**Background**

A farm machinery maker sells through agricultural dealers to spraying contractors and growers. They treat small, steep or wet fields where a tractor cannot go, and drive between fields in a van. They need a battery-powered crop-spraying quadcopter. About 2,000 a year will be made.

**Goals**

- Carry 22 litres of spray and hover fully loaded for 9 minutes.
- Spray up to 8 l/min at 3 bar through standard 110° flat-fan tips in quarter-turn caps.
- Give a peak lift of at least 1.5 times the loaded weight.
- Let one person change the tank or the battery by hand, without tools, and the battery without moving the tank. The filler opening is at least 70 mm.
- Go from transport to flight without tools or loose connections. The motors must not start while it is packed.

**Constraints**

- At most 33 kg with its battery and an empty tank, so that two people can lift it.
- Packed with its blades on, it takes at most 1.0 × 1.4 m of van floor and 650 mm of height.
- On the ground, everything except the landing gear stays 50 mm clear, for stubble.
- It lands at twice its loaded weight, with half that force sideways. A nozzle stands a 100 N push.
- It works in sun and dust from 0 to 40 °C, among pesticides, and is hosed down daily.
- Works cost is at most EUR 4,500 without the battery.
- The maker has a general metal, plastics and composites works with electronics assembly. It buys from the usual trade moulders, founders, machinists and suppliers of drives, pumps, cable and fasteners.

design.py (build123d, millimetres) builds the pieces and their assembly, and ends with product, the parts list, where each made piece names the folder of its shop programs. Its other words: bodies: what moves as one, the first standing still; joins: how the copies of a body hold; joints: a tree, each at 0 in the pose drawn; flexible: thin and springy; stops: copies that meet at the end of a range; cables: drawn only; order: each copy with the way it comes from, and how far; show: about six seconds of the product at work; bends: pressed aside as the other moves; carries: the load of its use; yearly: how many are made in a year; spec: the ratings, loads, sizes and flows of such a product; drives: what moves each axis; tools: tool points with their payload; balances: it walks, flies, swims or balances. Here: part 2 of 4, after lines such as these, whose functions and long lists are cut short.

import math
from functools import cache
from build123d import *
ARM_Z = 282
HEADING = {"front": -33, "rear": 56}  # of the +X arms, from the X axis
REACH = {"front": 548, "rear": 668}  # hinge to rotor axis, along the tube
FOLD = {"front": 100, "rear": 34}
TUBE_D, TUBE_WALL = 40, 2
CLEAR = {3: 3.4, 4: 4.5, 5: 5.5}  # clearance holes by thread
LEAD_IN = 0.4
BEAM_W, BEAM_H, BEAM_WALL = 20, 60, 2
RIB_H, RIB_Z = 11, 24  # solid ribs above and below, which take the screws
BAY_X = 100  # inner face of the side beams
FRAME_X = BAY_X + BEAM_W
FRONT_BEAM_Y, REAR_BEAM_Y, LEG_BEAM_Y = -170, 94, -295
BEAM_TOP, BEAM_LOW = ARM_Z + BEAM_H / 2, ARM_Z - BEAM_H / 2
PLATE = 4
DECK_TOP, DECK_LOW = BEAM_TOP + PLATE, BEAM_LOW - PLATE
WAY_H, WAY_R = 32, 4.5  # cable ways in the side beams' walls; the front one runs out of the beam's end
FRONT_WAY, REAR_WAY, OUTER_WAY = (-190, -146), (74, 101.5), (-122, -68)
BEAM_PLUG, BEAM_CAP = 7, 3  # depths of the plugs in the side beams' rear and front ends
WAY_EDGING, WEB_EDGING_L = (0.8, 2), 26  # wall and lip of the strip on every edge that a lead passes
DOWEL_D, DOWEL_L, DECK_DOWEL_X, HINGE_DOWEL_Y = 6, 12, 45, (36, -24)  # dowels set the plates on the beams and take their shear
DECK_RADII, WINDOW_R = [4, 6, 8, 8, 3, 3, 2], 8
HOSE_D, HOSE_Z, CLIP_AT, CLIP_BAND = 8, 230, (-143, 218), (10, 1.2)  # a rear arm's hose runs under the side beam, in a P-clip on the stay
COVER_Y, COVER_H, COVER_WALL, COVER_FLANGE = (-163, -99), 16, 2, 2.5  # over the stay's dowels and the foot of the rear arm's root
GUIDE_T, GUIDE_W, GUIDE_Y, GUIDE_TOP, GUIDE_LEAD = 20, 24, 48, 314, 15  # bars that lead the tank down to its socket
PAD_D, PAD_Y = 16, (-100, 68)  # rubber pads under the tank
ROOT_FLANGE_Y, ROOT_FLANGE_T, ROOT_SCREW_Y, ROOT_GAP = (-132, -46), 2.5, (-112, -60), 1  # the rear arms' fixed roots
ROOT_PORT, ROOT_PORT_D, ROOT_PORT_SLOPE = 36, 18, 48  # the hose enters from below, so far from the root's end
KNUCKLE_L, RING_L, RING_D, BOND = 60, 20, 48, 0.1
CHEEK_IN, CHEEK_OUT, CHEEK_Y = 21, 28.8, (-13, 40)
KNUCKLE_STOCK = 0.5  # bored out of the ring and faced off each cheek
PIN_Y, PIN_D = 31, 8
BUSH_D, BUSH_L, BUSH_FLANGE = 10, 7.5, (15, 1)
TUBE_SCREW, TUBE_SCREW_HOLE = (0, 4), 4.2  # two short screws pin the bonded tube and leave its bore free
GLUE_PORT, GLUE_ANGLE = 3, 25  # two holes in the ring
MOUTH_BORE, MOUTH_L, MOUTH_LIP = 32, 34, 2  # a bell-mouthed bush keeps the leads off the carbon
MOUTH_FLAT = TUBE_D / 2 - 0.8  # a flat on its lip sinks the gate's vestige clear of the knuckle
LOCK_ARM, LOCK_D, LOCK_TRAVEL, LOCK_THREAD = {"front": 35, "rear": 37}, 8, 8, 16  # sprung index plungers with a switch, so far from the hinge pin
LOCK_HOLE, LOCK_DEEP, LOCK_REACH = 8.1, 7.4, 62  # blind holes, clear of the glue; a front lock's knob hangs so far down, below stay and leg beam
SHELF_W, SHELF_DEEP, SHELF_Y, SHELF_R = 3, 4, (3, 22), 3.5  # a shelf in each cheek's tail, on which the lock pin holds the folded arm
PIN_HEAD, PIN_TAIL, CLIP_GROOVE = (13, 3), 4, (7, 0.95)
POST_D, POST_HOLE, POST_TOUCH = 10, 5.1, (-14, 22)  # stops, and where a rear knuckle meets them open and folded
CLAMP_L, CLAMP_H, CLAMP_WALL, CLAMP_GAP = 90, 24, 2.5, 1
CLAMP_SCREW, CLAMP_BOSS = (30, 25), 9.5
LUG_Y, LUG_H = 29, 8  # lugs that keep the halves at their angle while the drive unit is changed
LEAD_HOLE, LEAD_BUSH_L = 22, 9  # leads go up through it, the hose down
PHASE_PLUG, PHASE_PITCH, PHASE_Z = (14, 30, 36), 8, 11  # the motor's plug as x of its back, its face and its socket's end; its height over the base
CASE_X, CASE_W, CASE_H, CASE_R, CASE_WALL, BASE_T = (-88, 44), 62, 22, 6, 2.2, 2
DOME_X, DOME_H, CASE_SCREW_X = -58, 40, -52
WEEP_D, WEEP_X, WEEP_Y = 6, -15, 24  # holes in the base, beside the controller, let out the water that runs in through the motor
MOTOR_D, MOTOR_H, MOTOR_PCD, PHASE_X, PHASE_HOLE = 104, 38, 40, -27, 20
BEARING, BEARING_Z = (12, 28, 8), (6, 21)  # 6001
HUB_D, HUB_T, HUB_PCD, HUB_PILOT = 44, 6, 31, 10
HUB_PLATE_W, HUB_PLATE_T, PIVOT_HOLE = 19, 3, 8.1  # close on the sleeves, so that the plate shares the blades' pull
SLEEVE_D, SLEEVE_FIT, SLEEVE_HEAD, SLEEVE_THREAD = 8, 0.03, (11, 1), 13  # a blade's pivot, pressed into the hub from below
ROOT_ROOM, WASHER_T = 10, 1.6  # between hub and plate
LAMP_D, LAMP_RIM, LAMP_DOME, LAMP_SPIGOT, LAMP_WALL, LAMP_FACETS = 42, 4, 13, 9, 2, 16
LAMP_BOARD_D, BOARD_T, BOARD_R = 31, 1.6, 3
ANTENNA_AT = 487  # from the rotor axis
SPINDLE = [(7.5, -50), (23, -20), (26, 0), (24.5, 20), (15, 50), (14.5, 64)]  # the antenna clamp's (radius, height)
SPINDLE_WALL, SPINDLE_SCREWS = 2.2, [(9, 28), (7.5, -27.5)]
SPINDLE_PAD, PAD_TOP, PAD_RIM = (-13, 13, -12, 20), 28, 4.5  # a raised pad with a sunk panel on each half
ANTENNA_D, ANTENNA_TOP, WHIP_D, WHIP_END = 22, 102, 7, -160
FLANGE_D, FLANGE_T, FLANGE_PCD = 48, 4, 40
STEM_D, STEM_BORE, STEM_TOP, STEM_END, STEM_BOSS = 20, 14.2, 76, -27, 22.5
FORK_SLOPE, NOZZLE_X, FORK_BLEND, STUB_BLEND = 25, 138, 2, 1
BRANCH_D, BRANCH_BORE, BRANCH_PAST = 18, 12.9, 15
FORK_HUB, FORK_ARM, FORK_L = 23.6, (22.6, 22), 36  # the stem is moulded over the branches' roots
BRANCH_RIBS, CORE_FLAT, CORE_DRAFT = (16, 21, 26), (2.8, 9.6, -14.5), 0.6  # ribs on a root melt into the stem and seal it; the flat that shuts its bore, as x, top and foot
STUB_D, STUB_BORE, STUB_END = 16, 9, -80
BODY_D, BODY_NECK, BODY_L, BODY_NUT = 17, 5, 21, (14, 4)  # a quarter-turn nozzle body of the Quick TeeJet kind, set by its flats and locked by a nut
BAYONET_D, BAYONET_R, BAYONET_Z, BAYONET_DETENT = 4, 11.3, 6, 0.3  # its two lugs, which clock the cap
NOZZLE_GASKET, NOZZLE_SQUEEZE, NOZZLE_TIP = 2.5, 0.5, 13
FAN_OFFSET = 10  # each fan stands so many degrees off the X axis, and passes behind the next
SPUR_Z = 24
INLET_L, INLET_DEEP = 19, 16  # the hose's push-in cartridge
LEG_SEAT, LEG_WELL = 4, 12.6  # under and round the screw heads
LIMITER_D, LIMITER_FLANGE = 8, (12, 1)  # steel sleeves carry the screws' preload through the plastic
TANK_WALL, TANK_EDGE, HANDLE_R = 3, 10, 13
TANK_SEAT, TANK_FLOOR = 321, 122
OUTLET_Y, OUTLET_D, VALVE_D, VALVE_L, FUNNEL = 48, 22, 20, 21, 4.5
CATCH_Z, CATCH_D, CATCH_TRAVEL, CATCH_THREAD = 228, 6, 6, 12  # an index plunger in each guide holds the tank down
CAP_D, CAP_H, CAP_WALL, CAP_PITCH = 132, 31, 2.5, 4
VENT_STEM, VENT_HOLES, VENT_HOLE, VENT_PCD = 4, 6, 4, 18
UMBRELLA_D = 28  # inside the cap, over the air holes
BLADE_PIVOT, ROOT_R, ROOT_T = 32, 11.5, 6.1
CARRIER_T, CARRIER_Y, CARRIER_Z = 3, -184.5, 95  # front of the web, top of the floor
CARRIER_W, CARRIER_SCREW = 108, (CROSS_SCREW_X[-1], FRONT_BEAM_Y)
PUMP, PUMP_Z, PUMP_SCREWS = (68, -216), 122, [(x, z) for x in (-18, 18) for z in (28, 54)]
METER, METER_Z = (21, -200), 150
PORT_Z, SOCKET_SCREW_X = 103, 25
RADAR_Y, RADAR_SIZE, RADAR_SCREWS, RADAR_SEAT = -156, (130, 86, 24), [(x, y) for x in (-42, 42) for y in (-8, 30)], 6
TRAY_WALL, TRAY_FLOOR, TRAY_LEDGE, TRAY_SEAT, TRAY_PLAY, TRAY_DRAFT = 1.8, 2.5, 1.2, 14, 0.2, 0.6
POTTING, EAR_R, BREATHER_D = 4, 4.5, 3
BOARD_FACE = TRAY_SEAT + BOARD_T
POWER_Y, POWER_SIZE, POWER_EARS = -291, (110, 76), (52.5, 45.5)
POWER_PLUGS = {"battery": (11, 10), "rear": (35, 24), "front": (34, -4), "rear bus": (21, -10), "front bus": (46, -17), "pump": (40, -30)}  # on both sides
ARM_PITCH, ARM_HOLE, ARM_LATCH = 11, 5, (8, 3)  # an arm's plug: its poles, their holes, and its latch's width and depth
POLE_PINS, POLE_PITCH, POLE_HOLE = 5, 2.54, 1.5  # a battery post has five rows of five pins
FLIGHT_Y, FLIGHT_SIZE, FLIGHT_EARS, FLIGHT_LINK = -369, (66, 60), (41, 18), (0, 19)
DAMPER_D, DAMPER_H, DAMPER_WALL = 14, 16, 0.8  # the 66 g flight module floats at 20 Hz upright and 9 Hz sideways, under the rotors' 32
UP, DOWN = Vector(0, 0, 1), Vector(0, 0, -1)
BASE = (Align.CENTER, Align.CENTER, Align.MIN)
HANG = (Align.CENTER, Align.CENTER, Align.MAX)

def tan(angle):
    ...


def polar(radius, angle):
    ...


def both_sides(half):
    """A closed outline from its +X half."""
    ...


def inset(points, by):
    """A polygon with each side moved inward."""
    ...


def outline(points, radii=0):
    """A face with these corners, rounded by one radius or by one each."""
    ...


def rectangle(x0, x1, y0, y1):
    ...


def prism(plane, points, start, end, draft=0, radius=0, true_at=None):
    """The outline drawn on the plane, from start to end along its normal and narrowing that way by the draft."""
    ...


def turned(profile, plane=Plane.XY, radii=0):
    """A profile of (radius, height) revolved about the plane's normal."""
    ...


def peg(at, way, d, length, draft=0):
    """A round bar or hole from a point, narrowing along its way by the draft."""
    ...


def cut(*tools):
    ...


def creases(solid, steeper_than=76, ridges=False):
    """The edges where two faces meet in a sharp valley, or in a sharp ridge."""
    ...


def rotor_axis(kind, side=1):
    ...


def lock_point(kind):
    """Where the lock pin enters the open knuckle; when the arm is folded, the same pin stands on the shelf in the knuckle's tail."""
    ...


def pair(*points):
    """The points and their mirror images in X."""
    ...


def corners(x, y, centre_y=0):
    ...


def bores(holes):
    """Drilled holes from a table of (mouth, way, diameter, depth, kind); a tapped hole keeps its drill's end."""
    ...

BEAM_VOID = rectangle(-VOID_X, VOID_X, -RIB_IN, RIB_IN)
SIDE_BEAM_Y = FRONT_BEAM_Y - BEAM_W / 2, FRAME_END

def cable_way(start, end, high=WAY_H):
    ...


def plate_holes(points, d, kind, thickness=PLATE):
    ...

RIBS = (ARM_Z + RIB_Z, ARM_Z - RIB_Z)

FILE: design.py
def cover_body(wall=0.0):
    """The corner cover's box, or with a wall the room in it."""
    with BuildPart(mode=Mode.PRIVATE) as body:
        add(prism(Plane.XY, inset(rectangle(*COVER_Y, -BEAM_H / 2, BEAM_H / 2), wall), -wall, COVER_H - wall, 1, 4 - wall, true_at=0))
        fillet(body.edges().group_by(Axis.Z)[-1], 3.2 - wall)
    return body.part


def cover_room():
    """With the notch for the arm's root."""
    return cover_body(COVER_WALL).fuse(prism(Plane.YZ, both_sides([(TUBE_D / 2 + 1, -2), (TUBE_D / 2 - 1, COVER_H - COVER_WALL - 0.4)]), COVER_Y[1] - 6, COVER_Y[1] + 3))


def make_corner_cover():
    """Open toward -Z; its X is the aircraft's Y."""
    seats = [(FRONT_BEAM_Y, z, 0) for z in (RIB_Z, -RIB_Z)]
    with BuildPart() as cover:
        add(prism(Plane.XY, rectangle(FRONT_BEAM_Y - 8, COVER_Y[0] + 8, 0.2 - BEAM_H / 2, BEAM_H / 2 - 0.2), 0, COVER_FLANGE, 1, 4))
        add([cover_body(), *(peg(at, UP, LIMITER_FLANGE[0] - 0.8, LEG_SEAT, 2) for at in seats)])
        cut(cover_room(), *(peg(at, UP, LIMITER_D + 0.1, LEG_SEAT, -0.7) for at in seats))
    return cover.part


GUIDE_L = GUIDE_TOP - CARRIER_Z
GUIDE_HOLES = [*(((GUIDE_T / 2, 0, z - CARRIER_Z), (-1, 0, 0), 5, GUIDE_T, "tapped") for z in RIBS), ((0, 0, 0), (0, 0, 1), 5, 16, "tapped blind"),
               ((GUIDE_T / 2, 0, CATCH_Z - CARRIER_Z), (-1, 0, 0), CATCH_THREAD, GUIDE_T, "tapped fine")]


def make_guide():
    """A bar that runs in the tank's groove; +X lies on the side beam, and its top slopes as a lead-in."""
    x, lead = GUIDE_T / 2, GUIDE_T / 2 * tan(GUIDE_LEAD)
    with BuildPart() as guide:
        add(prism(Plane.XZ, [(-x, 0), (x, 0), (x, GUIDE_L + lead), (-x, GUIDE_L - lead)], -GUIDE_W / 2, GUIDE_W / 2))
        cut(*bores(GUIDE_HOLES))
    return guide.part


ROOT_WAY = polar(1, HEADING["rear"])
ROOT_END = rotor_axis("rear") - ROOT_WAY * (REACH["rear"] + KNUCKLE_L / 2 + ROOT_GAP) - Vector(FRAME_X, 0, ARM_Z)
ROOT_DRAFT, ROOT_PORT_AT = 0.7, ROOT_END - ROOT_WAY * ROOT_PORT
ROOT_PORT_X, ROOT_PORT_R = -REACH["rear"] - KNUCKLE_L / 2 - ROOT_GAP - ROOT_PORT, TUBE_D / 2 + ROOT_PORT * tan(ROOT_DRAFT)  # from the rotor axis; the root's radius there


def root_holes(side):
    """The -X root is turned over, so its hose port lies above."""
    return [*(((ROOT_FLANGE_T, y, z), (-1, 0, 0), CLEAR[4], ROOT_FLANGE_T, "clear") for y in ROOT_SCREW_Y for z in (RIB_Z, -RIB_Z)),
            (ROOT_PORT_AT + DOWN * side * (ROOT_PORT_R + 0.2), UP * side, ROOT_PORT_D, 6, "clear")]


@cache
def root_parts():
    """The rear arm's root, its flange on x = 0, and its bore with a recess for the beam's edging. All of it draws along the arm."""
    edge, (wall, lip) = rectangle(*ROOT_FLANGE_Y, -BEAM_H / 2, BEAM_H / 2), WAY_EDGING
    slab = lambda points, thick, radius: [Plane.YZ * outline(points, radius), Pos(ROOT_WAY * (thick / ROOT_WAY.X)) * Plane.YZ.location * outline(inset(points, 0.08), radius - 0.08)]
    with BuildPart(mode=Mode.PRIVATE) as body:
        add(peg(ROOT_END, -ROOT_WAY, TUBE_D, 110, -ROOT_DRAFT))
        split(bisect_by=Plane.YZ)
        loft(slab(edge, ROOT_FLANGE_T, 5), ruled=True)
        fillet(creases(body.part, 20), TUBE_WALL / 2)
    with BuildPart(mode=Mode.PRIVATE) as room:
        add(peg(ROOT_END, -ROOT_WAY, TUBE_D - 2 * TUBE_WALL, 110, -ROOT_DRAFT))
        loft(slab(inset(cable_way(OUTER_WAY[0] - 1.5, OUTER_WAY[1]), -lip - 0.4), wall + 0.2, WAY_R + lip), ruled=True)
    return body.part, room.part


def root_of(side):
    body, room = root_parts()
    with BuildPart() as root:
        add(body)
        cut(room, *bores(root_holes(side)))
    return root.part


def make_left_arm_root():
    return root_of(1)


def make_right_arm_root():
    return root_of(-1)


# The carrier's web as (x, z), from its floor up, and its floor as (x, y)
CARRIER_TAB, CARRIER_TAB_END = (CARRIER_SCREW[0] - 10, CARRIER_SCREW[0] + 10), CARRIER_SCREW[1] + 8
CARRIER_WEB = [(CARRIER_W / 2, 120), (95, 138), (95, 186), (CARRIER_TAB[1], 204), (CARRIER_TAB[1], DECK_LOW), (CARRIER_TAB[0], DECK_LOW), (CARRIER_TAB[0], 204)]
CARRIER_FLOOR = [(CARRIER_W / 2, -168), (52, -116), (40, -40), (40, -10), (BAY_X, GUIDE_Y - GUIDE_W / 2), (BAY_X, GUIDE_Y + GUIDE_W / 2), (30, OUTLET_Y + 20)]
CARRIER_WINDOW = (-10, 10, 112, 132)  # for the level sensor's lead
METER_SCREWS = 12, 34
WEB_HOLES = [(x, z, CLEAR[4]) for x, z in pair(*((PUMP[0] + x, PUMP_Z + z) for x, z in PUMP_SCREWS), *((METER[0], METER_Z + z) for z in METER_SCREWS))]
FLOOR_HOLES = pair((SOCKET_SCREW_X, OUTLET_Y, CLEAR[4]), (BAY_X - GUIDE_T / 2, GUIDE_Y, CLEAR[5]))
RADAR_HOLES = [((x, RADAR_Y + y, CARRIER_Z - CARRIER_T), UP, 4, CARRIER_T, "tapped") for x, y in RADAR_SCREWS]


def make_carrier():
    t, back, low = CARRIER_T, CARRIER_Y + CARRIER_T, CARRIER_Z - CARRIER_T
    with BuildPart() as carrier:
        with BuildSketch(Plane.YZ):
            add(outline([(CARRIER_TAB_END, DECK_LOW), (CARRIER_TAB_END, DECK_LOW - t), (back, DECK_LOW - t), (back, CARRIER_Z), (CARRIER_FLOOR[-1][1], CARRIER_Z), (CARRIER_FLOOR[-1][1], low), (CARRIER_Y, low), (CARRIER_Y, DECK_LOW)],
                        [0, 0, t, t, 0, 0, 2 * t, 2 * t]))
        extrude(amount=BAY_X + 1, both=True)
        web = prism(Plane.XZ, both_sides([(CARRIER_W / 2, low), *CARRIER_WEB]), -CARRIER_FLOOR[0][1], 220)
        tabs = [prism(Plane.XY, rectangle(*sorted(side * x for x in CARRIER_TAB), back, CARRIER_TAB_END), DECK_LOW - t, DECK_LOW) for side in (1, -1)]
        add(web + tabs + prism(Plane.XY, both_sides(CARRIER_FLOOR), low, CARRIER_Z), mode=Mode.INTERSECT)
        cut(prism(Plane.XZ, rectangle(*CARRIER_WINDOW), -back - 1, -CARRIER_Y + 1, radius=WINDOW_R))
        cut(*(peg((x, CARRIER_Y, z), (0, 1, 0), d, t) for x, z, d in WEB_HOLES), *(peg((x, y, low), UP, d, t) for x, y, d in FLOOR_HOLES))
        cut(*(peg((x, y, DECK_LOW), DOWN, CLEAR[5], t) for x, y in pair(CARRIER_SCREW)), *bores(RADAR_HOLES))
    return carrier.part


# Arm hinge
KNUCKLE_HOLES = [
    ((0, PIN_Y, CHEEK_OUT), (0, 0, -1), BUSH_D, 2 * CHEEK_OUT, "reamed"),
    *(((0, PIN_Y, way * CHEEK_OUT), (0, 0, -way), BUSH_D, BUSH_FLANGE[1], "chamfer") for way in (1, -1)),  # clears the bend of the bush's flange
    *(((*TUBE_SCREW, way * CHEEK_OUT), (0, 0, -way), 4, 10, "tapped sunk") for way in (1, -1)),
    *((Vector(KNUCKLE_L / 2 - RING_L / 2, 0, 0) + out * RING_D / 2, -out, GLUE_PORT, 5, "clear") for out in (Vector(0, -1, 0).rotate(Axis.X, angle) for angle in (GLUE_ANGLE, -GLUE_ANGLE))),
]


@cache
def knuckle_section():
    """As extruded: a ring with a cheek above and below."""
    out = CHEEK_OUT + KNUCKLE_STOCK
    with BuildSketch(mode=Mode.PRIVATE) as section:
        add(outline([(CHEEK_Y[0], -out), (CHEEK_Y[1], -out), (CHEEK_Y[1], -CHEEK_IN), (17, -CHEEK_IN), (17, CHEEK_IN), (CHEEK_Y[1], CHEEK_IN), (CHEEK_Y[1], out), (CHEEK_Y[0], out)], [2, 1, 1, 2, 2, 1, 1, 2]))
        Circle(RING_D / 2)
        Circle(TUBE_D / 2 + BOND - KNUCKLE_STOCK, mode=Mode.SUBTRACT)
    return section.sketch


def make_knuckle():
    r, end = TUBE_D / 2 + BOND, KNUCKLE_L / 2
    with BuildPart() as knuckle:
        extrude(Plane.YZ * knuckle_section(), end, both=True)
        split(bisect_by=Plane.XY.offset(CHEEK_OUT), keep=Keep.BOTTOM)
        split(bisect_by=Plane.XY.offset(-CHEEK_OUT))
        cut(turned([(0, -end), (r, -end), (r, end - LEAD_IN), (r + LEAD_IN, end), (0, end)], Plane.YZ))
        cut(prism(Plane.XY, rectangle(-KNUCKLE_L, end - RING_L, -RING_D, CHEEK_Y[0]), -40, 40))
        cut(*(box(-KNUCKLE_L, SHELF_W - end, *SHELF_Y, *sorted((way * CHEEK_OUT, way * (CHEEK_OUT - SHELF_DEEP))), SHELF_R) for way in (1, -1)))
        cut(*bores(KNUCKLE_HOLES), *bores([((*lock_point(kind), way * CHEEK_OUT), (0, 0, -way), LOCK_HOLE, LOCK_DEEP, "reamed") for kind in FOLD for way in (1, -1)]))
    return knuckle.part


MOUTH_HOLES = [((TUBE_SCREW[1], way * TUBE_D / 2, KNUCKLE_L / 2 - MOUTH_LIP + TUBE_SCREW[0]), (0, -way, 0), TUBE_SCREW_HOLE, 6, "clear") for way in (1, -1)]


def mouth_bush_moulding():
    """Along Z from the tube's end."""
    r, bore, taper = TUBE_D / 2 - TUBE_WALL - 0.05, MOUTH_BORE / 2, MOUTH_L * tan(0.55)
    with BuildPart(mode=Mode.PRIVATE) as bush:
        add(turned([(bore, -MOUTH_LIP), (TUBE_D / 2 - 0.1, -MOUTH_LIP), (TUBE_D / 2 - 0.15, 0), (r, 0), (r - taper, MOUTH_L), (bore - taper, MOUTH_L)], radii=[3, 0, 0, 0, 0, 0]))
        split(bisect_by=Plane((MOUTH_FLAT, 0, -MOUTH_LIP), z_dir=(1, 0, tan(1))), keep=Keep.BOTTOM)
    return bush.part


def make_mouth_bush():
    with BuildPart() as bush:
        add(mouth_bush_moulding())
        cut(*bores(MOUTH_HOLES))
    return bush.part


PIN_GRIP, PIN_PLAY = BEAM_H + 2 * PLATE + 0.6, 0.04


def make_hinge_pin():
    """Origin under the head; grooved for an E-clip DIN 6799 size 7."""
    r, (head, high), (groove, wide), end = (PIN_D - PIN_PLAY) / 2, PIN_HEAD, CLIP_GROOVE, -PIN_GRIP - PIN_TAIL
    with BuildPart() as pin:
        with BuildSketch(Plane.XZ):
            Polygon((0, end), (r - 0.8, end), (r, end + 0.8), (r, -PIN_GRIP - wide), (groove / 2, -PIN_GRIP - wide), (groove / 2, -PIN_GRIP), (r, -PIN_GRIP), (r, 0), (head / 2, 0), (head / 2, high), (0, high), align=None)
        revolve(axis=Axis.Z)
    return pin.part


# Motor mount
CLAMP_HOLES = [*(((x, y, CLAMP_H), (0, 0, -1), CLEAR[4], CLAMP_H, "clear") for x, y in corners(*CLAMP_SCREW)), *(((0, y, CLAMP_H), (0, 0, -1), 3, 8, "tapped blind") for y in (FLANGE_PCD / 2, -FLANGE_PCD / 2)),
               ((0, LUG_Y, LUG_H), (0, 0, -1), CLEAR[4], LUG_H, "clear"), ((0, -LUG_Y, LUG_H), (0, 0, -1), 4, LUG_H, "tapped")]


@cache
def half_clamp_casting():
    """Along X, its back toward +Z."""
    low, high = CLAMP_GAP / 2, CLAMP_H - CLAMP_GAP / 2
    with BuildPart(mode=Mode.PRIVATE) as clamp:
        Cylinder(TUBE_D / 2 + CLAMP_WALL, CLAMP_L + 2, rotation=(0, 90, 0))
        add(prism(Plane.XY, rectangle(-CLAMP_L / 2, CLAMP_L / 2, -40, 40), low, CLAMP_H, 1.5), mode=Mode.INTERSECT)
        for x in (CLAMP_SCREW[0], -CLAMP_SCREW[0]):
            add(prism(Plane.XY, rectangle(x - 1.3, x + 1.3, -CLAMP_SCREW[1], CLAMP_SCREW[1]), low, CLAMP_H, 1.5, true_at=CLAMP_H))
        add([peg((x, y, CLAMP_H), DOWN, CLAMP_BOSS, high, -1) for x, y in corners(*CLAMP_SCREW)])
        add(peg((0, 0, CLAMP_H), DOWN, LEAD_HOLE + 14, 14, -2))
        add([peg((0, y, CLAMP_H), DOWN, 8, high, -1.5) for y in (FLANGE_PCD / 2, -FLANGE_PCD / 2)])
        add(prism(Plane.XY, rectangle(-CLAMP_BOSS / 2, CLAMP_BOSS / 2, -LUG_Y - CLAMP_BOSS / 2, LUG_Y + CLAMP_BOSS / 2), low, LUG_H, 1.5, 4))
        Cylinder(TUBE_D / 2, CLAMP_L + 2, rotation=(0, 90, 0), mode=Mode.SUBTRACT)
        cut(peg((0, 0, 14), UP, LEAD_HOLE, 11, -3), *(peg((x, y, 0), UP, 3, CLAMP_H + 1, -1.2) for x, y in corners(*CLAMP_SCREW)))
    return clamp.part


def make_half_clamp():
    with BuildPart() as clamp:
        add(half_clamp_casting())
        cut(*bores(CLAMP_HOLES))
    return clamp.part


CASE_EDGE = rectangle(*CASE_X, -CASE_W / 2, CASE_W / 2)
CASE_SCREWS = [*corners(*CLAMP_SCREW), *((CASE_SCREW_X, y) for y in (CLAMP_SCREW[1], -CLAMP_SCREW[1]))]
WEEP_HOLES = [(WEEP_X, y) for y in (WEEP_Y, -WEEP_Y)]
MOTOR_SCREWS = [tuple(polar(MOTOR_PCD / 2, 45 + 90 * k))[:2] for k in range(4)]
CASE_HOLES = [*(((x, y, 0), (0, 0, 1), 4, 12, "tapped blind") for x, y in CASE_SCREWS), *(((x, y, CASE_H), (0, 0, -1), CLEAR[4], CASE_WALL + 0.5, "clear") for x, y in MOTOR_SCREWS)]


def case_body(wall=0.0):
    """The controller's housing, or with a wall the room in it."""
    with BuildPart(mode=Mode.PRIVATE) as body:
        for edge, top in ((CASE_EDGE, CASE_H), (rectangle(CASE_X[0] + 0.6, DOME_X, 4 - CASE_W / 2, CASE_W / 2 - 4), DOME_H)):
            with BuildPart() as block:
                add(prism(Plane.XY, inset(edge, wall), -wall, top - wall, 2, CASE_R - wall, true_at=0))
                fillet(block.edges().group_by(Axis.Z)[-1], 3.2 - wall)
    return body.part


@cache
def case_room():
    with BuildPart(mode=Mode.PRIVATE) as room:
        add(case_body(CASE_WALL))
        cut(*(prism(Plane.XY, rectangle(x - 4, x + 4, *sorted((y - math.copysign(4, y), 2 * y))), -3, CASE_H, -1.5, 3.8) for x, y in CASE_SCREWS))
        add([peg((x, y, -3), UP, 3.25, 16, 1.5) for x, y in CASE_SCREWS])
        add(peg((PHASE_X, 0, CASE_H - 4), UP, PHASE_HOLE, 4, 3))
    return room.part


def case_casting():
    with BuildPart(mode=Mode.PRIVATE) as case:
        add(case_body())
        add(peg((0, 0, CASE_H), UP, BEARING[1] - 0.2, 1, 10))  # pilot for the motor
        cut(case_room())
    return case.part


def make_controller_housing():
    with BuildPart() as case:
        add(case_casting())
        cut(*bores(CASE_HOLES))
    return case.part


def make_controller_base():
    with BuildPart() as base:
        with BuildSketch():
            add(outline(CASE_EDGE, CASE_R))
            Circle(LEAD_HOLE / 2, mode=Mode.SUBTRACT)
            with Locations(CASE_SCREWS):
                Circle(CLEAR[4] / 2, mode=Mode.SUBTRACT)
            with Locations(WEEP_HOLES):
                Circle(WEEP_D / 2, mode=Mode.SUBTRACT)
        extrude(amount=BASE_T)
    return base.part


HUB_SCREWS = [tuple(polar(HUB_PCD / 2, 45 + 90 * k))[:2] for k in range(4)]
HUB_HOLES = [*plate_holes(HUB_SCREWS, CLEAR[4], "clear", HUB_T), *plate_holes(pair((BLADE_PIVOT, 0)), SLEEVE_D, "reamed", HUB_T), *plate_holes([(0, 0)], HUB_PILOT, "reamed", HUB_T)]
HUB_WINDOW = (16.5, 15, 8)  # centre, length, width
HUB_PLATE_HOLES = plate_holes(pair((BLADE_PIVOT, 0)), PIVOT_HOLE, "reamed", HUB_PLATE_T)


def make_hub():
    with BuildPart() as hub:
        with BuildSketch() as plan:
            Circle(HUB_D / 2)
            SlotCenterToCenter(2 * BLADE_PIVOT, 2 * ROOT_R)
            fillet([v for v in plan.vertices() if 1 < abs(v.X) < HUB_D / 2 and abs(v.Y) > 1], 6)
        extrude(amount=HUB_T)
        cut(*bores(HUB_HOLES))
    return hub.part


def make_hub_plate():
    with BuildPart() as plate:
        with BuildSketch():
            SlotCenterToCenter(2 * BLADE_PIVOT, HUB_PLATE_W)
            Circle(HUB_WINDOW[2] / 2, mode=Mode.SUBTRACT)
            with Locations(pair((HUB_WINDOW[0], 0))):
                SlotOverall(*HUB_WINDOW[1:], mode=Mode.SUBTRACT)
        extrude(amount=HUB_PLATE_T)
        cut(*bores(HUB_PLATE_HOLES))
    return plate.part


SLEEVE_L = HUB_T + ROOT_ROOM + HUB_PLATE_T
SLEEVE_HOLES = [((0, 0, SLEEVE_L), DOWN, 5, SLEEVE_THREAD, "tapped blind")]


def sleeve_profile(stock=0.0):
    r, (head, high) = (SLEEVE_D + SLEEVE_FIT) / 2 + stock, SLEEVE_HEAD
    return [(0, -high), (head / 2, -high), (head / 2, 0), (r, 0), (r, SLEEVE_L - LEAD_IN - stock), (r - LEAD_IN - stock, SLEEVE_L), (0, SLEEVE_L)]


def make_blade_sleeve():
    """Origin on its head, under the hub. It carries the blade's pull in double shear; its screw only keeps the plate on."""
    with BuildPart() as sleeve:
        add(turned(sleeve_profile()))
        cut(*bores(SLEEVE_HOLES))
    return sleeve.part


LAMP_SEAT, LAMP_EYE = -2, 26
LAMP_RINGS = [(17.6, LAMP_RIM - 1), (16.6, 6.4), (14.6, 9.6), (12, 12), (8.4, 14.2), (3.5, LAMP_RIM + LAMP_DOME - 1.2)]  # (radius, height) of its facets' corners
LAMP_ROOM = [(0, -LAMP_SPIGOT - 1), (LAMP_BOARD_D / 2 + 0.3, -LAMP_SPIGOT - 1), (LAMP_BOARD_D / 2 + 0.15, LAMP_SEAT), (14.7, LAMP_SEAT), (14.6, LAMP_RIM), (12.8, 8), (7.4, 12), (0, LAMP_RIM + LAMP_DOME - LAMP_WALL - 1)]


def make_lamp_lens():
    """Along Z from the tube's end; a faceted dome with an eye below it."""
    bore = TUBE_D / 2 - TUBE_WALL
    with BuildPart() as lens:
        add(turned([(0, -LAMP_SPIGOT), (bore - 0.2, -LAMP_SPIGOT), (bore - 0.05, 0), (LAMP_D / 2, 0), (LAMP_D / 2 - 0.1, LAMP_RIM - 1), (0, LAMP_RIM - 1)]))
        loft([Plane.XY.offset(z) * outline([tuple(polar(r, 360 * k / LAMP_FACETS))[:2] for k in range(LAMP_FACETS)]) for r, z in LAMP_RINGS], ruled=True)
        add(prism(Plane.XY, rectangle(-7, 7, -LAMP_EYE - 5, -19), 0, 2.4, 2, 3))
        cut(turned(LAMP_ROOM), peg((0, -LAMP_EYE, -1), UP, 5, 4, -2))
    return lens.part


# Antenna clamp: two like halves, drawn on the +Y side
SPINDLE_GAP, ANTENNA_NECK, WHIP_NECK = 0.3, 12, 6


@cache
def spindle_parts():
    """The closed spindle, the room in it with the tube's and antennas' seats, and its screw wells."""
    (r0, low), (r1, high) = SPINDLE[0], SPINDLE[-1]
    edge = [(-5, low - 2.2), *SPINDLE, (-5, high + 2.8)]
    with BuildPart(mode=Mode.PRIVATE) as body:
        add(turned([(0, low - 1.2), *SPINDLE, (0, high + 2)]))
        pad = lambda by, start, end, draft: prism(Plane.XZ, inset(rectangle(*SPINDLE_PAD), by), -end, -start, -draft, max(3 - by, 1))
        add(pad(0, TUBE_D / 4, PAD_TOP, 3))
        cut(pad(PAD_RIM, PAD_TOP - 1, PAD_TOP + 1, -3))
    with BuildPart(mode=Mode.PRIVATE) as room:
        add(turned([(0, low + 1), *inset(edge, SPINDLE_WALL)[1:-1], (0, high - 0.2)]))
        add(pad(SPINDLE_WALL, TUBE_D / 4, PAD_TOP - 1 - SPINDLE_WALL, 3))
        for x, z in SPINDLE_SCREWS:
            cut(peg((x, -1, z), (0, 1, 0), 9.6, 30, -0.7), peg((-x, -1, z), (0, 1, 0), 6.4, 30, -0.7))
            add(peg((-x, -1, z), (0, 1, 0), 2.42, 11, 0.5))
        add([peg((-40, 0, 0), (1, 0, 0), TUBE_D, 80), peg((0, 0, high - 5), UP, ANTENNA_NECK, 10), peg((0, 0, low + 5), DOWN, WHIP_NECK, 10)])
    wells = [turned([(0, 0), (1.6, 0), (1.65, 3.4), (3.05, 3.4), (3.35, 30), (0, 30)], Plane((x, 0, z), z_dir=(0, 1, 0))) for x, z in SPINDLE_SCREWS]
    return body.part, room.part, [*wells, *(peg((-x, 12, z), (0, 1, 0), 3.2, 20, -0.7) for x, z in SPINDLE_SCREWS)]


def make_antenna_clamp():
    body, room, wells = spindle_parts()
    with BuildPart() as half:
        add(body)
        split(bisect_by=Plane.XZ.offset(-SPINDLE_GAP), keep=Keep.BOTTOM)
        cut(room, *wells)
    return half.part


# Nozzle hanger
ELBOW_Z = -NOZZLE_X * tan(FORK_SLOPE)
FLANGE_ANGLES = sorted({(side * (HEADING[kind] + 90) + turn) % 360 for kind in HEADING for side in (1, -1) for turn in (0, 180)})
ELBOW_X, STUB_L, STUB_WAY = NOZZLE_X / math.cos(math.radians(FORK_SLOPE)), ELBOW_Z - STUB_END, DOWN.rotate(Axis.Y, -FORK_SLOPE)
BRANCH_END, STUB_MOUTH = ELBOW_X + BRANCH_PAST, Vector(ELBOW_X, 0, 0) + STUB_WAY * STUB_L
STEM_THREADS = [((0, 0, STEM_TOP), DOWN, 16, 1.5, 10), ((0, 0, STEM_END), UP, 16, 1.5, 10)]  # mouth, way, thread, pitch, depth

BRANCH_THREADS = [(STUB_MOUTH, -STUB_WAY, 10, 1, 7), ((BRANCH_END, 0, 0), (-1, 0, 0), 14, 1, 6)]


def branch_place(side):
    """A branch lies along X from the middle of the fork."""
    return Rot(0, 0, 90 - 90 * side) * Rot(0, FORK_SLOPE, 0)


def branch_way(side):
    return Vector(side * NOZZLE_X, 0, ELBOW_Z).normalized()


@cache
def branch_parts():
    """A branch with its mitred root and the nozzle's boss, and its core."""
    r = BRANCH_D / 2
    ribs = [point for x in BRANCH_RIBS for point in ((r, x - 1), (r + 0.5, x), (r, x + 1))]
    with BuildPart(mode=Mode.PRIVATE) as body:
        add(turned([(0, -5), (r, -5), *ribs, (r, ELBOW_X - 17), (r + 0.5, ELBOW_X - 14), (r + 0.5, BRANCH_END), (0, BRANCH_END)], Plane.YZ, [*[0] * (len(ribs) + 4), 1.4, 0]))
        add(peg(STUB_MOUTH, -STUB_WAY, STUB_D, STUB_L))
        fillet([e for e in creases(body.part, 10) if e.center().X > ELBOW_X - 13], STUB_BLEND)
        split(bisect_by=Plane(Vector(CORE_FLAT[0], 0, 0).rotate(Axis.Y, -FORK_SLOPE), z_dir=Vector(1, 0, 0).rotate(Axis.Y, CORE_DRAFT - FORK_SLOPE)))
    return body.part, peg((BRANCH_END, 0, 0), (-1, 0, 0), BRANCH_BORE, BRANCH_END + 6, 0.7)


def make_hanger_branch():
    body, core = branch_parts()
    with BuildPart() as branch:
        add(body)
        cut(core, peg(STUB_MOUTH, -STUB_WAY, STUB_BORE, STUB_L))
        cut(*(peg(at, way, d, depth) for at, way, d, _, depth in BRANCH_THREADS))
    return branch.part


@cache
def stem_parts():
    """The hanger's solid stem, and its cores from above and from below."""
    (flat, top, foot), lean, flange = CORE_FLAT, tan(CORE_DRAFT), Pos(0, 0, STEM_TOP)
    with BuildPart(mode=Mode.PRIVATE) as body:
        add(turned([(0, STEM_TOP - 1), (STEM_BOSS / 2, STEM_TOP - 1), (STEM_BOSS / 2, STEM_TOP - 12), (STEM_D / 2, STEM_TOP - 15), (STEM_D / 2, SPUR_Z), (FORK_HUB / 2, 0), (STEM_BOSS / 2, STEM_END), (0, STEM_END)]))
        for side in (1, -1):
            add(branch_place(side) * turned([(0, 0), (FORK_ARM[0] / 2, 0), (FORK_ARM[1] / 2, FORK_L - 7), (BRANCH_D / 2 + 0.9, FORK_L), (0, FORK_L)], Plane.YZ, [0, 0, 20, 0, 0]))
        fillet([e for e in creases(body.part, 25) if e.center().Z < SPUR_Z - 1], FORK_BLEND)
        add(flange * (peg((0, 0, 0), DOWN, FLANGE_D, FLANGE_T) & prism(Plane.YZ, [(-30, 1), (30, 1), (30, 30 * tan(0.6) - FLANGE_T), (0, -FLANGE_T), (-30, 30 * tan(0.6) - FLANGE_T)], -30, 30)))
        gusset = turned([(0, -1), (FLANGE_D / 2 - 1, -1), (FLANGE_D / 2 - 1, -FLANGE_T), (STEM_D / 2, -12), (0, -12)]) & prism(Plane.XZ, rectangle(-1.3, 1.3, -30, 0), 5, 30, 1)
        add([flange * Rot(0, 0, turn) * gusset for turn in (0, 90, 180, 270)])
        add(peg((0, STEM_D / 2 - 2, SPUR_Z), (0, 1, 0), 5, 16, 3))  # tie-off spur with its gusset
        add(prism(Plane.XZ, rectangle(-1.4, 1.4, SPUR_Z - 14, SPUR_Z), -STEM_D / 2 + 2, -STEM_D / 2 - 11, -1.5) & prism(Plane.YZ, [(0, SPUR_Z - 22), (22, SPUR_Z), (0, SPUR_Z)], -5, 5))
    screws = [flange * peg(polar(FLANGE_PCD / 2, angle), DOWN, CLEAR[3] + 0.1, FLANGE_T, 1) for angle in FLANGE_ANGLES]
    flats = prism(Plane.XZ, both_sides([(STEM_D, STEM_TOP), (STEM_D, top), (flat + top * lean, top), (flat + foot * lean, foot)]), -STEM_D, STEM_D)
    upper, lower = peg((0, 0, STEM_TOP), DOWN, STEM_BORE, STEM_TOP - foot, 0.5) & flats, peg((0, 0, STEM_END), UP, STEM_BORE, foot - STEM_END, 0.5)
    return body.part, [upper, *screws], [lower]


def make_hanger_stem():
    body, upper, lower = stem_parts()
    with BuildPart() as stem:
        add(body)
        cut(*(branch_place(side) * branch_parts()[0] for side in (1, -1)))
        cut(*upper, *lower)
        cut(*(peg(at, way, d, depth) for at, way, d, _, depth in STEM_THREADS))
    return stem.part


# Boards and their trays
def board(size):
    with BuildPart(mode=Mode.PRIVATE) as bare:
        with BuildSketch():
            RectangleRounded(*size, BOARD_R)
        extrude(amount=BOARD_T)
    return bare.part


def make_power_board():
    """With the holes of its heavy sockets."""
    with BuildPart() as bare:
        add(board(POWER_SIZE))
        with Locations(pair(POWER_PLUGS["battery"])), GridLocations(POLE_PITCH, POLE_PITCH, POLE_PINS, POLE_PINS):
            Hole(POLE_HOLE / 2)
        for arm, rows in (("rear", (2, 1)), ("front", (1, 2))):
            with Locations(pair(POWER_PLUGS[arm])), GridLocations(ARM_PITCH, ARM_PITCH, *rows):
                Hole(ARM_HOLE / 2)
    return bare.part


def make_flight_board():
    return board(FLIGHT_SIZE)


def make_lamp_board():
    with BuildPart() as bare:
        Cylinder(LAMP_BOARD_D / 2, BOARD_T, align=BASE)
    return bare.part


def round_board(size, grow, low, high, draft):
    """A prism so much larger than a board at the height of its seat."""
    x, y = size[0] / 2 + grow, size[1] / 2 + grow
    return prism(Plane.XY, rectangle(-x, x, -y, y), low, high, draft, BOARD_R + grow, true_at=TRAY_SEAT)


def tray(size, ears, breather=0):
    """Origin under its floor. The board is bedded on the ledge; four ears take the screws."""
    top, inner = BOARD_FACE + POTTING + 1, [min(ear, side / 2 - EAR_R) - EAR_R for ear, side in zip(ears, size)]
    with BuildPart(mode=Mode.PRIVATE) as shell:
        add(round_board(size, TRAY_PLAY + TRAY_WALL, 0, top, TRAY_DRAFT))
        for a, b in corners(1, 1):
            add(box(*sorted((a * inner[0], a * (ears[0] + EAR_R))), *sorted((b * inner[1], b * (ears[1] + EAR_R))), 0, TRAY_FLOOR, EAR_R - 0.5))
        with BuildPart(mode=Mode.SUBTRACT) as room:
            add(round_board(size, TRAY_PLAY - TRAY_LEDGE, TRAY_FLOOR, top, -TRAY_DRAFT))
            fillet(room.edges().group_by(Axis.Z)[0], TRAY_FLOOR / 2)
        cut(round_board(size, TRAY_PLAY, TRAY_SEAT, top, -TRAY_DRAFT))
        cut(*(peg((x, y, 0), UP, d, TRAY_FLOOR, -1) for x, y, d in [*((*at, CLEAR[3]) for at in corners(*ears)), (0, 0, breather)] if d))
    return shell.part


def make_power_tray():
    return tray(POWER_SIZE, POWER_EARS)


def make_flight_tray():
    """The barometer breathes through a membrane under its floor."""
    return tray(FLIGHT_SIZE, FLIGHT_EARS, BREATHER_D)


# Bought parts
def box(x0, x1, y0, y1, z0, z1, radius=0):
    return prism(Plane.XY, rectangle(x0, x1, y0, y1), z0, z1, radius=radius)


def hexagon(across, low, high):
    return prism(Plane.XY, [tuple(polar(across / math.sqrt(3), 60 * k))[:2] for k in range(6)], low, high)


def make_ring(bore, outside, height):
    with BuildPart() as ring:
        Cylinder(outside / 2, height, align=BASE)
        Cylinder(bore / 2, height, align=BASE, mode=Mode.SUBTRACT)
    return ring.part


def make_screw(kind, d, length):
    """Origin under the head, or on top of a countersunk one."""
    r = d / 2
    tip = [(0, -length), (0.76 * r, -length), (r, 0.12 * d - length)]
    profile, key, top = {
        "ISO4762": ([*tip, (r, 0), (0.75 * d + 0.5, 0), (0.75 * d + 0.5, 0.9 * d), (0.67 * d + 0.5, d), (0, d)], 0.8 * d, d),
        "ISO7380": ([*tip, (r, 0), (0.95 * d, 0), (0.95 * d, 0.08 * d), (0.78 * d, 0.33 * d), (0.4 * d, 0.55 * d), (0, 0.55 * d)], 0.6 * d, 0.55 * d),
        "ISO10642": ([*tip, (r, -0.62 * d), (1.12 * d, 0), (0, 0)], 0.6 * d, 0),
        "TAPPING": ([(0, -length), (0.3, -length), (r, 0.8 * d - length), (r, 0), (0.95 * d, 0), (0.95 * d, 0.48 * d), (0.62 * d, 0.83 * d), (0, 0.83 * d)], 0.6 * d, 0.83 * d),
    }[kind]
    with BuildPart() as screw:
        add(turned(profile))
        cut(hexagon(key, top - 0.35 * d, top + 1))
    return screw.part


def make_lock_nut():
    with BuildPart() as nut:
        add(hexagon(7, 0, 3.2))
        Cylinder(3.2, 5, align=BASE)
        Hole(2)
    return nut.part


def make_e_clip():
    with BuildPart() as clip:
        add(make_ring(CLIP_GROOVE[0], 14, 0.9))
        cut(box(0, 8, -2.9, 2.9, -1, 1))
    return clip.part


def make_bush():
    with BuildPart() as bush:
        add(turned([(PIN_D / 2, BUSH_FLANGE[1]), (BUSH_FLANGE[0] / 2, BUSH_FLANGE[1]), (BUSH_FLANGE[0] / 2, 0), (BUSH_D / 2 + 0.02, 0), (BUSH_D / 2 + 0.02, 1.6 - BUSH_L), (BUSH_D / 2 - 0.2, 1 - BUSH_L), (PIN_D / 2, 1 - BUSH_L)]))
    return bush.part


# Index plungers: thread, its length, pin, travel, hexagon (across flats, high), the body's height over its seat, knob (across, high)
ARM_LOCK = (LOCK_THREAD, PLATE, LOCK_D, LOCK_TRAVEL, (19, 7), 7, (21, 17))
LONG_LOCK = (*ARM_LOCK[:5], LOCK_REACH, (25, 20))
TANK_LOCK = (CATCH_THREAD, GUIDE_T, CATCH_D, CATCH_TRAVEL, (14, 7), 7, (25, 24))


def make_lock_body(thread, length, pin, travel, nut, height, knob):
    """The hexagon seats on z = 0; thread and pin point to -Z."""
    with BuildPart() as body:
        add([hexagon(nut[0], 0, nut[1]), peg((0, 0, -length), UP, thread, length + height)])
        Hole(pin / 2 + 0.03)
    return body.part


def make_lock_pin(thread, length, pin, travel, nut, height, knob):
    tip, low, r, high = -length - travel, height, knob[0] / 2, knob[1]
    with BuildPart() as plunger:
        add(turned([(0, tip), (pin / 2 - 0.5, tip), (pin / 2, tip + 0.5), (pin / 2, low), (0.65 * r, low), (0.65 * r, low + 0.4 * high), (r, low + 0.65 * high), (r, low + 0.85 * high), (0.75 * r, low + high), (0, low + high)]))
    return plunger.part


def make_dowel():
    r, lead = DOWEL_D / 2 + 0.006, DOWEL_D / 10  # m6
    with BuildPart() as dowel:
        add(turned([(0, 0), (r - lead, 0), (r, lead), (r, DOWEL_L - lead), (r - lead, DOWEL_L), (0, DOWEL_L)]))
    return dowel.part


def make_limiter():
    """Origin under its flange."""
    flange, high = LIMITER_FLANGE
    with BuildPart() as limiter:
        Cylinder(flange / 2, high, align=BASE)
        Cylinder(LIMITER_D / 2, LEG_SEAT, align=HANG)
        Hole(5.3 / 2)
    return limiter.part


def make_post():
    with BuildPart() as post:
        Cylinder(POST_D / 2, BEAM_H, align=BASE)
        cut(peg((0, 0, 0), UP, 5, 12), peg((0, 0, BEAM_H), DOWN, 5, 12))
    return post.part


def make_damper():
    """A hollow, vented silicone ball with an M3 stud below and an M3 hole above."""
    r, w, neck, top = DAMPER_D / 2, DAMPER_WALL, 3.2, DAMPER_H - 4
    with BuildPart() as damper:
        add(turned([(0, 0), (neck, 0), (neck, 1), (r, 2.2), (r, top - 1.2), (neck, top), (neck, DAMPER_H), (0, DAMPER_H)], radii=[0, 0, 0, 3, 3, 0, 0, 0]))
        cut(turned([(0, 1.8), (neck - 0.3, 1.8), (r - w, 2.8), (r - w, top - 1.8), (neck - 0.3, top - 0.8), (2.2, top - 0.8), (2.2, top - 1.8), (0, top - 1.8)], radii=[0, 0, 3 - w, 3 - w, 0, 0, 0, 0]))
        Cylinder(1.5, 4, align=HANG)
        cut(peg((0, 0, DAMPER_H), DOWN, 3, 5), peg((neck, 0, top / 2 + 0.5), (1, 0, 0), 1, r))
    return damper.part


def make_breather():
    with BuildPart() as patch:
        Cylinder(5, 0.4, align=HANG)
    return patch.part


def make_pad():
    with BuildPart() as pad:
        Cone(PAD_D / 2 - 1, PAD_D / 2, TANK_SEAT - BEAM_TOP, align=HANG)
    return pad.part


def make_beam_plug(deep):
    """Its ribs are drawn pressed flat"""
    with BuildPart() as plug:
        add(prism(Plane.XZ, inset(BEAM_VOID, -BEAM_WALL), -2.5, 0, radius=1.5))
        add(prism(Plane.XZ, inset(BEAM_VOID, -0.02), 0, deep, radius=1.5))
    return plug.part


def edging(edge, radius, sheet, wall, lip):
    """A channel strip pushed over the edge of a window in a sheet."""
    with BuildPart(mode=Mode.PRIVATE) as strip:
        add(prism(Plane.XY, inset(edge, -lip), -wall, sheet + wall, radius=radius + lip))
        cut(prism(Plane.XY, inset(edge, wall), -2, sheet + 2, radius=radius - wall), prism(Plane.XY, inset(edge, -lip - 1), 0, sheet) - prism(Plane.XY, edge, 0, sheet, radius=radius))
    return strip.part


def make_edging(window):
    return edging(rectangle(*window), WINDOW_R, PLATE, 1, 3)


def make_way_edging(way):
    """Its X is the aircraft's Y; it ends short of the side beam's cap."""
    with BuildPart() as strip:
        add(edging(cable_way(*way), WAY_R, BEAM_WALL, *WAY_EDGING))
        split(bisect_by=Plane.YZ.offset(SIDE_BEAM_Y[0] + BEAM_CAP + 0.2))
    return strip.part


def make_web_edging():
    """Along Z, on an edge that faces +X."""
    wall, lip = WAY_EDGING
    with BuildPart() as strip:
        add(box(-lip, wall, -BEAM_WALL / 2 - wall, BEAM_WALL / 2 + wall, -WEB_EDGING_L / 2, WEB_EDGING_L / 2, 0.6))
        cut(box(-lip, 0, -BEAM_WALL / 2, BEAM_WALL / 2, -WEB_EDGING_L, WEB_EDGING_L))
    return strip.part


def make_hose_grommet():
    """Bent to the root's wall; origin on the root's axis, which is its X."""
    r, lip = ROOT_PORT_D / 2, 1.2
    shell = lambda grow: peg((20, 0, 0), (-1, 0, 0), 2 * (ROOT_PORT_R + grow - 20 * tan(ROOT_DRAFT)), 40, -ROOT_DRAFT)
    with BuildPart() as grommet:
        add(turned(rectangle(r - lip, r + 1.5, -TUBE_D, 0)) & (shell(lip) - shell(-TUBE_WALL - lip)))
        cut(turned(rectangle(r, 2 * r, -TUBE_D, 0)) & (shell(0) - shell(-TUBE_WALL)))
    return grommet.part


CLIP_ARM, HOSE_X = HOSE_Z - CLIP_AT[1], FRAME_X - HOSE_D / 2 - CLIP_BAND[1]


def make_hose_clip():
    """Its legs lie on z = 0 and point to +X; the hose runs along Y."""
    (wide, thick), r = CLIP_BAND, HOSE_D / 2
    with BuildPart() as clip:
        with BuildSketch(Plane.XZ):
            Rectangle(CLIP_ARM + 5, 2 * thick, align=(Align.MIN, Align.MIN))
            with Locations((0, r + thick)):
                Circle(r + thick)
                Circle(r, mode=Mode.SUBTRACT)
        extrude(amount=wide / 2, both=True)
        cut(peg((CLIP_ARM, 0, 0), UP, 4.4, 2 * thick))
    return clip.part


def make_tube(kind):
    """Carbon tube along X, from its bush in the knuckle's tail to the end of the motor clamp."""
    length = REACH[kind] + KNUCKLE_L / 2 - MOUTH_LIP
    holes = [(0, 0, LEAD_HOLE), (TUBE_SCREW[0] - REACH[kind], TUBE_SCREW[1], TUBE_SCREW_HOLE), *[(-ANTENNA_AT, 0, 8)] * (kind == "rear")]
    with BuildPart() as tube:
        with BuildSketch(Plane.YZ.offset(-length)):
            Circle(TUBE_D / 2)
            Circle(TUBE_D / 2 - TUBE_WALL, mode=Mode.SUBTRACT)
        extrude(amount=length + CLAMP_L / 2)
        cut(*(peg((x, y, -TUBE_D), UP, d, 2 * TUBE_D) for x, y, d in holes))
    return tube.part


# Motor, 96 x 20 stator
STATOR_Z, STATOR_R, HUB_R, SLOTS, POLES = (9, 29), 48, 18, 36, 42


def make_motor_base():
    bore, top = BEARING[1] / 2 - 0.01, STATOR_Z[1]  # N7
    lower, upper = BEARING_Z[0] + BEARING[2], BEARING_Z[1]
    with BuildPart() as base:
        add(turned([(bore, 0), (36, 0), (MOTOR_D / 2, 4), (MOTOR_D / 2, 8), (MOTOR_D / 2 - 1.5, 8), (MOTOR_D / 2 - 1.5, 5.5), (35, 2), (24, 2), (24, 8), (HUB_R + 2, STATOR_Z[0]), (HUB_R, STATOR_Z[0]), (HUB_R, top),
                    (bore, top), (bore, upper), (bore - 1.5, upper), (bore - 1.5, lower), (bore, lower)]))
        cut(*(peg((x, y, 0), UP, 4, 7) for x, y in MOTOR_SCREWS), peg((PHASE_X, 0, 0), UP, PHASE_HOLE - 2, 9))
    return base.part


def make_stator():
    low, high = STATOR_Z
    with BuildPart() as stator:
        with BuildSketch(Plane.XY.offset(low)):
            Circle(35)
            Circle(HUB_R, mode=Mode.SUBTRACT)
            with PolarLocations(26, 8, 22.5):
                Circle(5.5, mode=Mode.SUBTRACT)
            with PolarLocations(STATOR_R - 7.05, SLOTS):
                Rectangle(14, 3.4)
        extrude(amount=high - low)
        with Locations((0, 0, (low + high) / 2)), PolarLocations(41, SLOTS):
            Box(10, 5.6, high - low + 4)  # coils
    return stator.part


def make_bell():
    r, shaft, seat = MOTOR_D / 2, BEARING[0] / 2 + 0.005, STATOR_Z[1]  # k5
    with BuildPart() as bell:
        add(turned([(0, BEARING_Z[0] + 9), (2.5, BEARING_Z[0] + 9), (2.5, BEARING_Z[0]), (shaft, BEARING_Z[0]), (shaft, seat), (shaft + 2, seat), (shaft + 2, 31), (21, 31), (24, 34), (47, 32.5), (r - 1.6, seat + 0.5), (r - 1.6, STATOR_Z[0] - 0.2), (r, STATOR_Z[0] - 0.2),
                    (r, 28), (r - 0.5, 28.5), (r, 29), (r, 31.5), (r - 3.5, 34.5), (24, 36.4), (22, MOTOR_H), (HUB_PILOT / 2 - 0.02, MOTOR_H), (HUB_PILOT / 2 - 0.02, MOTOR_H + 3), (0, MOTOR_H + 3)]))
        with Locations((0, 0, sum(STATOR_Z) / 2)), PolarLocations(r - 2.4, POLES):
            Box(2, 5.6, seat - STATOR_Z[0])  # magnets
        cut(*(peg((x, y, MOTOR_H), DOWN, 4, 7) for x, y in HUB_SCREWS))
    return bell.part


CAPACITOR_X = -73


def phase_shell(start, end, grow=0.0):
    """The three-pole plug's outline along X; one corner is cut off as its key."""
    y, low, high = 1.5 * PHASE_PITCH + 0.5, PHASE_Z - 5, PHASE_Z + 4
    return prism(Plane.YZ, inset([(-y, low), (y, low), (y, high - 3), (y - 3, high), (-y, high)], -grow), start, end)


def make_phase_plug():
    """Clicked onto the motor's three contacts once they have passed the grommet."""
    with BuildPart() as plug:
        add(phase_shell(*PHASE_PLUG[:2]))
    return plug.part


def make_controller():
    """Potted board on a heat spreader, with its switches, two capacitors and the motor's socket."""
    with BuildPart() as esc:
        add(box(-83, 38, -19, 19, 0, 5, 2))
        add([box(x - 5, x + 5, y - 5, y + 5, 5, 7.5) for x in (-54, -42, -30) for y in (-11, 11)])
        add(phase_shell(PHASE_PLUG[1] - 8, PHASE_PLUG[2], 1.2))
        cut(phase_shell(*PHASE_PLUG[:2], 0.05))
        add([peg((CAPACITOR_X, y, 5), UP, 16, 28) for y in (-9, 9)])
    return esc.part


def make_grommet():
    """Origin on its flange, under the housing's roof."""
    r = PHASE_HOLE / 2
    with BuildPart() as grommet:
        add(turned([(r - 1.2, -1.2), (r + 1.5, -1.2), (r + 1.5, 0), (r - 0.08, 0), (r - 0.18, CASE_WALL - 0.2), (r - 1.2, CASE_WALL - 0.2)]))
    return grommet.part


def make_antenna():
    top = SPINDLE[-1][1]
    with BuildPart() as antenna:
        add(turned([(0, top - 8), (9, top - 8), (9, top - 1.55), (ANTENNA_NECK / 2, top - 1.55), (ANTENNA_NECK / 2, top + 1.25), (ANTENNA_D / 2, top + 1.25), (ANTENNA_D / 2 - 0.5, ANTENNA_TOP), (0, ANTENNA_TOP)], radii=[0, 0, 0, 0, 0, 0, 3, 0]))
    return antenna.part


def make_whip():
    low = SPINDLE[0][1]
    with BuildPart() as whip:
        add(turned([(0, low + 7), (4.5, low + 7), (4.5, low + 1.9), (WHIP_NECK / 2, low + 1.9), (WHIP_NECK / 2, low - 0.8), (WHIP_D / 2 + 1, low - 0.8), (WHIP_D / 2, WHIP_END), (0, WHIP_END)], radii=[0, 0, 0, 0, 0, 0, 2, 0]))
    return whip.part


def make_nozzle():
    """Origin on the mouth of its body. A winged bayonet cap, with the flat-fan tip keyed in it; the gasket pulls each lug into a notch at the end of its slot."""
    bore, floor, low, roof, r = BODY_D / 2 + 0.15, NOZZLE_SQUEEZE - NOZZLE_GASKET, BAYONET_Z - BAYONET_D / 2 - 0.5, BAYONET_Z + BAYONET_D / 2, BAYONET_D / 2
    with BuildPart() as nozzle:
        add(turned([(0.6, -NOZZLE_TIP), (4, -NOZZLE_TIP), (5, -9), (10, -9), (11.5, 0), (14, 1), (14, 10), (12.5, 12), (bore + 0.6, 12), (bore, 11.4), (bore, floor), (3, floor), (3, -7), (0.6, -10)]))
        add(prism(Plane.XZ, both_sides([(12, -9), (16.5, -7), (16.5, 4), (12, 8)]), -1.5, 1.5) - peg((0, 0, 13), DOWN, 19, 30))
        for turn in (0, 180):
            way = Plane.XY.rotated((0, 0, turn))
            cut(Solid.revolve(way * (Plane.YZ * outline(rectangle(bore - 1, BAYONET_R + 0.4, low, roof - BAYONET_DETENT))), 90, Axis.Z))
            cut(way * peg((0, 0, BAYONET_Z), (0, 1, 0), BAYONET_D, BAYONET_R + 0.3), way * box(-r, 0, 0, BAYONET_R + 0.3, low, BAYONET_Z), way * box(-BAYONET_R - 0.3, 0, -r - 0.3, r + 0.3, low, 13))
        cut(prism(Plane.YZ.rotated((0, 0, FAN_OFFSET)), both_sides([(0, 2.5 - NOZZLE_TIP), (1, -NOZZLE_TIP - 0.5)]), -6, 6))  # the slit that spreads the fan
    return nozzle.part


def make_drip_valve():
    """The nozzle's body, from the mouth of the branch's boss: an M10x1 stud, two flats and two lugs. A sprung poppet in it shuts just above the tip; drawn open"""
    r, flat = BODY_D / 2, BODY_NUT[0] / 2
    with BuildPart() as valve:
        add(turned([(1.5, 5.5), (5, 5.5), (5, -BODY_NECK), (r, -BODY_NECK), (r, -BODY_L), (3, -BODY_L), (3, -8), (1.5, -6)]))
        cut(*(box(-r, r, *sorted((way * flat, way * BODY_D)), -BODY_NECK - 4, 0) for way in (1, -1)))
        add([peg((0, way * (r - 1), BAYONET_Z - BODY_L), (0, way, 0), BAYONET_D, BAYONET_R - r + 1) for way in (1, -1)])
    return valve.part


def make_nozzle_nut():
    """Its bonded sealing ring is left out"""
    with BuildPart() as nut:
        add(hexagon(BODY_NUT[0], -BODY_NUT[1], 0))
        Hole(5)
    return nut.part


def make_drain_cap():
    """A ribbed bowl that closes the stem and catches the grit."""
    with BuildPart() as cap:
        add(turned([(0, -30), (9.5, -30), (11, -28), (11, -18), (14, -17), (14, 0), (8, 0), (8, 8), (5.5, 8), (5.5, -27), (0, -27)]))
        with Locations((0, 0, -9)), PolarLocations(14, 8):
            Box(2.4, 2.4, 14)
    return cap.part


def make_hose_inlet():
    """A push-in cartridge, tightened on its hexagon; its collet and O-ring are left out"""
    with BuildPart() as inlet:
        add([hexagon(17, 0, 3), turned([(0, 0), (8, 0), (8, -8), (6.7, -8), (6.7, -INLET_L), (0, -INLET_L)])])
        cut(turned([(0, 3), (5.6, 3), (4, -3), (4, -INLET_DEEP), (3, -INLET_DEEP), (3, -INLET_L), (0, -INLET_L)]))
    return inlet.part


def make_branch_plug():
    with BuildPart() as plug:
        add(turned([(0, -4), (7, -4), (7, 0), (8, 0), (8, 0.8), (7, 1.5), (0, 1.5)]))
        cut(hexagon(6, -2, 3))
    return plug.part


def make_vent():
    """An umbrella valve, pulled through the cap from inside by its solid stem: the pumps' suction lifts its rim, and sloshing presses it shut."""
    r, stem = UMBRELLA_D / 2, VENT_STEM / 2
    with BuildPart() as vent:
        add(turned([(0, -2.4), (3, -2.3), (r, -0.4), (r, 0.1), (r - 1.5, 0.1), (stem + 1, -1.2), (stem, -1.2), (stem, CAP_WALL), (stem + 0.7, CAP_WALL), (stem - 0.6, CAP_WALL + 3), (0, CAP_WALL + 3)]))
    return vent.part


O_RING, O_RING_Z = (17, 1.8), -13.3


def make_outlet_valve():
    """Origin under the tank's floor; the strainer stands inside, the poppet is in the tapered nose."""
    r = VALVE_D / 2 - 0.1
    with BuildPart() as valve:
        add(turned([(5, -VALVE_L), (r - 3.4, -VALVE_L), (r, 4.5 - VALVE_L), (r, -1.5), (16, -1.5), (16, 0), (OUTLET_D / 2 - 0.1, 0), (OUTLET_D / 2 - 0.1, 22), (9, 22), (9, 3), (5, -1)]))
        cut(turned(rectangle(O_RING[0] / 2, r + 1, O_RING_Z - 1.2, O_RING_Z + 1.2)))
        cut(box(-12, 12, -2, 2, TANK_WALL, 19), box(-2, 2, -12, 12, TANK_WALL, 19))
    return valve.part


def make_o_ring():
    with BuildPart() as ring:
        Torus(sum(O_RING) / 2, O_RING[1] / 2)
    return ring.part


PORT_X, PORT_Y, PUSH_IN = 8, -26, 8


def make_tank_socket():
    """Origin on the carrier's floor; two suction ports face forward. The tank may sink 3 before it bears on the socket.
    Its inserts sit in rubber, so that it follows the valve and the guides take the tank's side load; they are left out"""
    top, port = TANK_FLOOR - CARRIER_Z - 4.5, PORT_Z - CARRIER_Z
    with BuildPart() as socket:
        add(box(-31, 31, -9, 9, 0, 7, 5))
        Cylinder(17, top, align=BASE)
        add(box(-17, 17, PORT_Y, -4, 0, port + 7.5, 2))
        cut(turned([(0, 2), (VALVE_D / 2, 2), (VALVE_D / 2, top - 5.5), (VALVE_D / 2 + FUNNEL, top), (0, top)]))
        for side in (1, -1):
            cut(peg((side * PORT_X, PORT_Y, port), (0, 1, 0), 12, PUSH_IN), box(side * 6.5 - 4.5, side * 6.5 + 4.5, PORT_Y + 6, -4, 2.5, 8.5), peg((side * SOCKET_SCREW_X, 0, 0), UP, 4, 7))
    return socket.part


PUMP_FOOT, PUMP_MOTOR, PUMP_HEAD, OUTLET_Z = CARRIER_Y - PUMP[1], 66, 30, 15
INLET_Y, INLET_Z = 20, -15


def make_pump():
    """Valve head below, crankcase and foot above it; the inlet elbow points to +Y, the outlet to -Y."""
    with BuildPart() as pump:
        add(box(-27, 27, -27, 27, 0, PUMP_HEAD, 6))
        add(box(-24, 24, 18, PUMP_FOOT, 22, 60, 2))
        add(turned([(0, PUMP_HEAD), (24, PUMP_HEAD), (24, 58), (26, 60), (26, PUMP_MOTOR), (0, PUMP_MOTOR)]))
        add([peg((x, y, PUMP_HEAD), UP, 7, 3) for x, y in corners(21, 21)[1::2]])
        add([peg((0, 0, 0), DOWN, 18, 9 - INLET_Z), peg((0, 0, INLET_Z), (0, 1, 0), 15, INLET_Y), peg((0, -26, OUTLET_Z), (0, -1, 0), 14, 10)])
        cut(peg((0, 0, INLET_Z), (0, 1, 0), 9, INLET_Y), peg((0, INLET_Y, INLET_Z), (0, -1, 0), 12, PUSH_IN), peg((0, 0, INLET_Z - 6), UP, 11, OUTLET_Z - INLET_Z + 10))
        cut(peg((0, -36, OUTLET_Z), (0, 1, 0), 6, 36), peg((0, -36, OUTLET_Z), (0, 1, 0), 8, PUSH_IN), peg((0, 0, PUMP_MOTOR), DOWN, 8.1, 24))
        cut(*(peg((x, PUMP_FOOT, z), (0, -1, 0), 4, 8) for x, z in PUMP_SCREWS))
    return pump.part
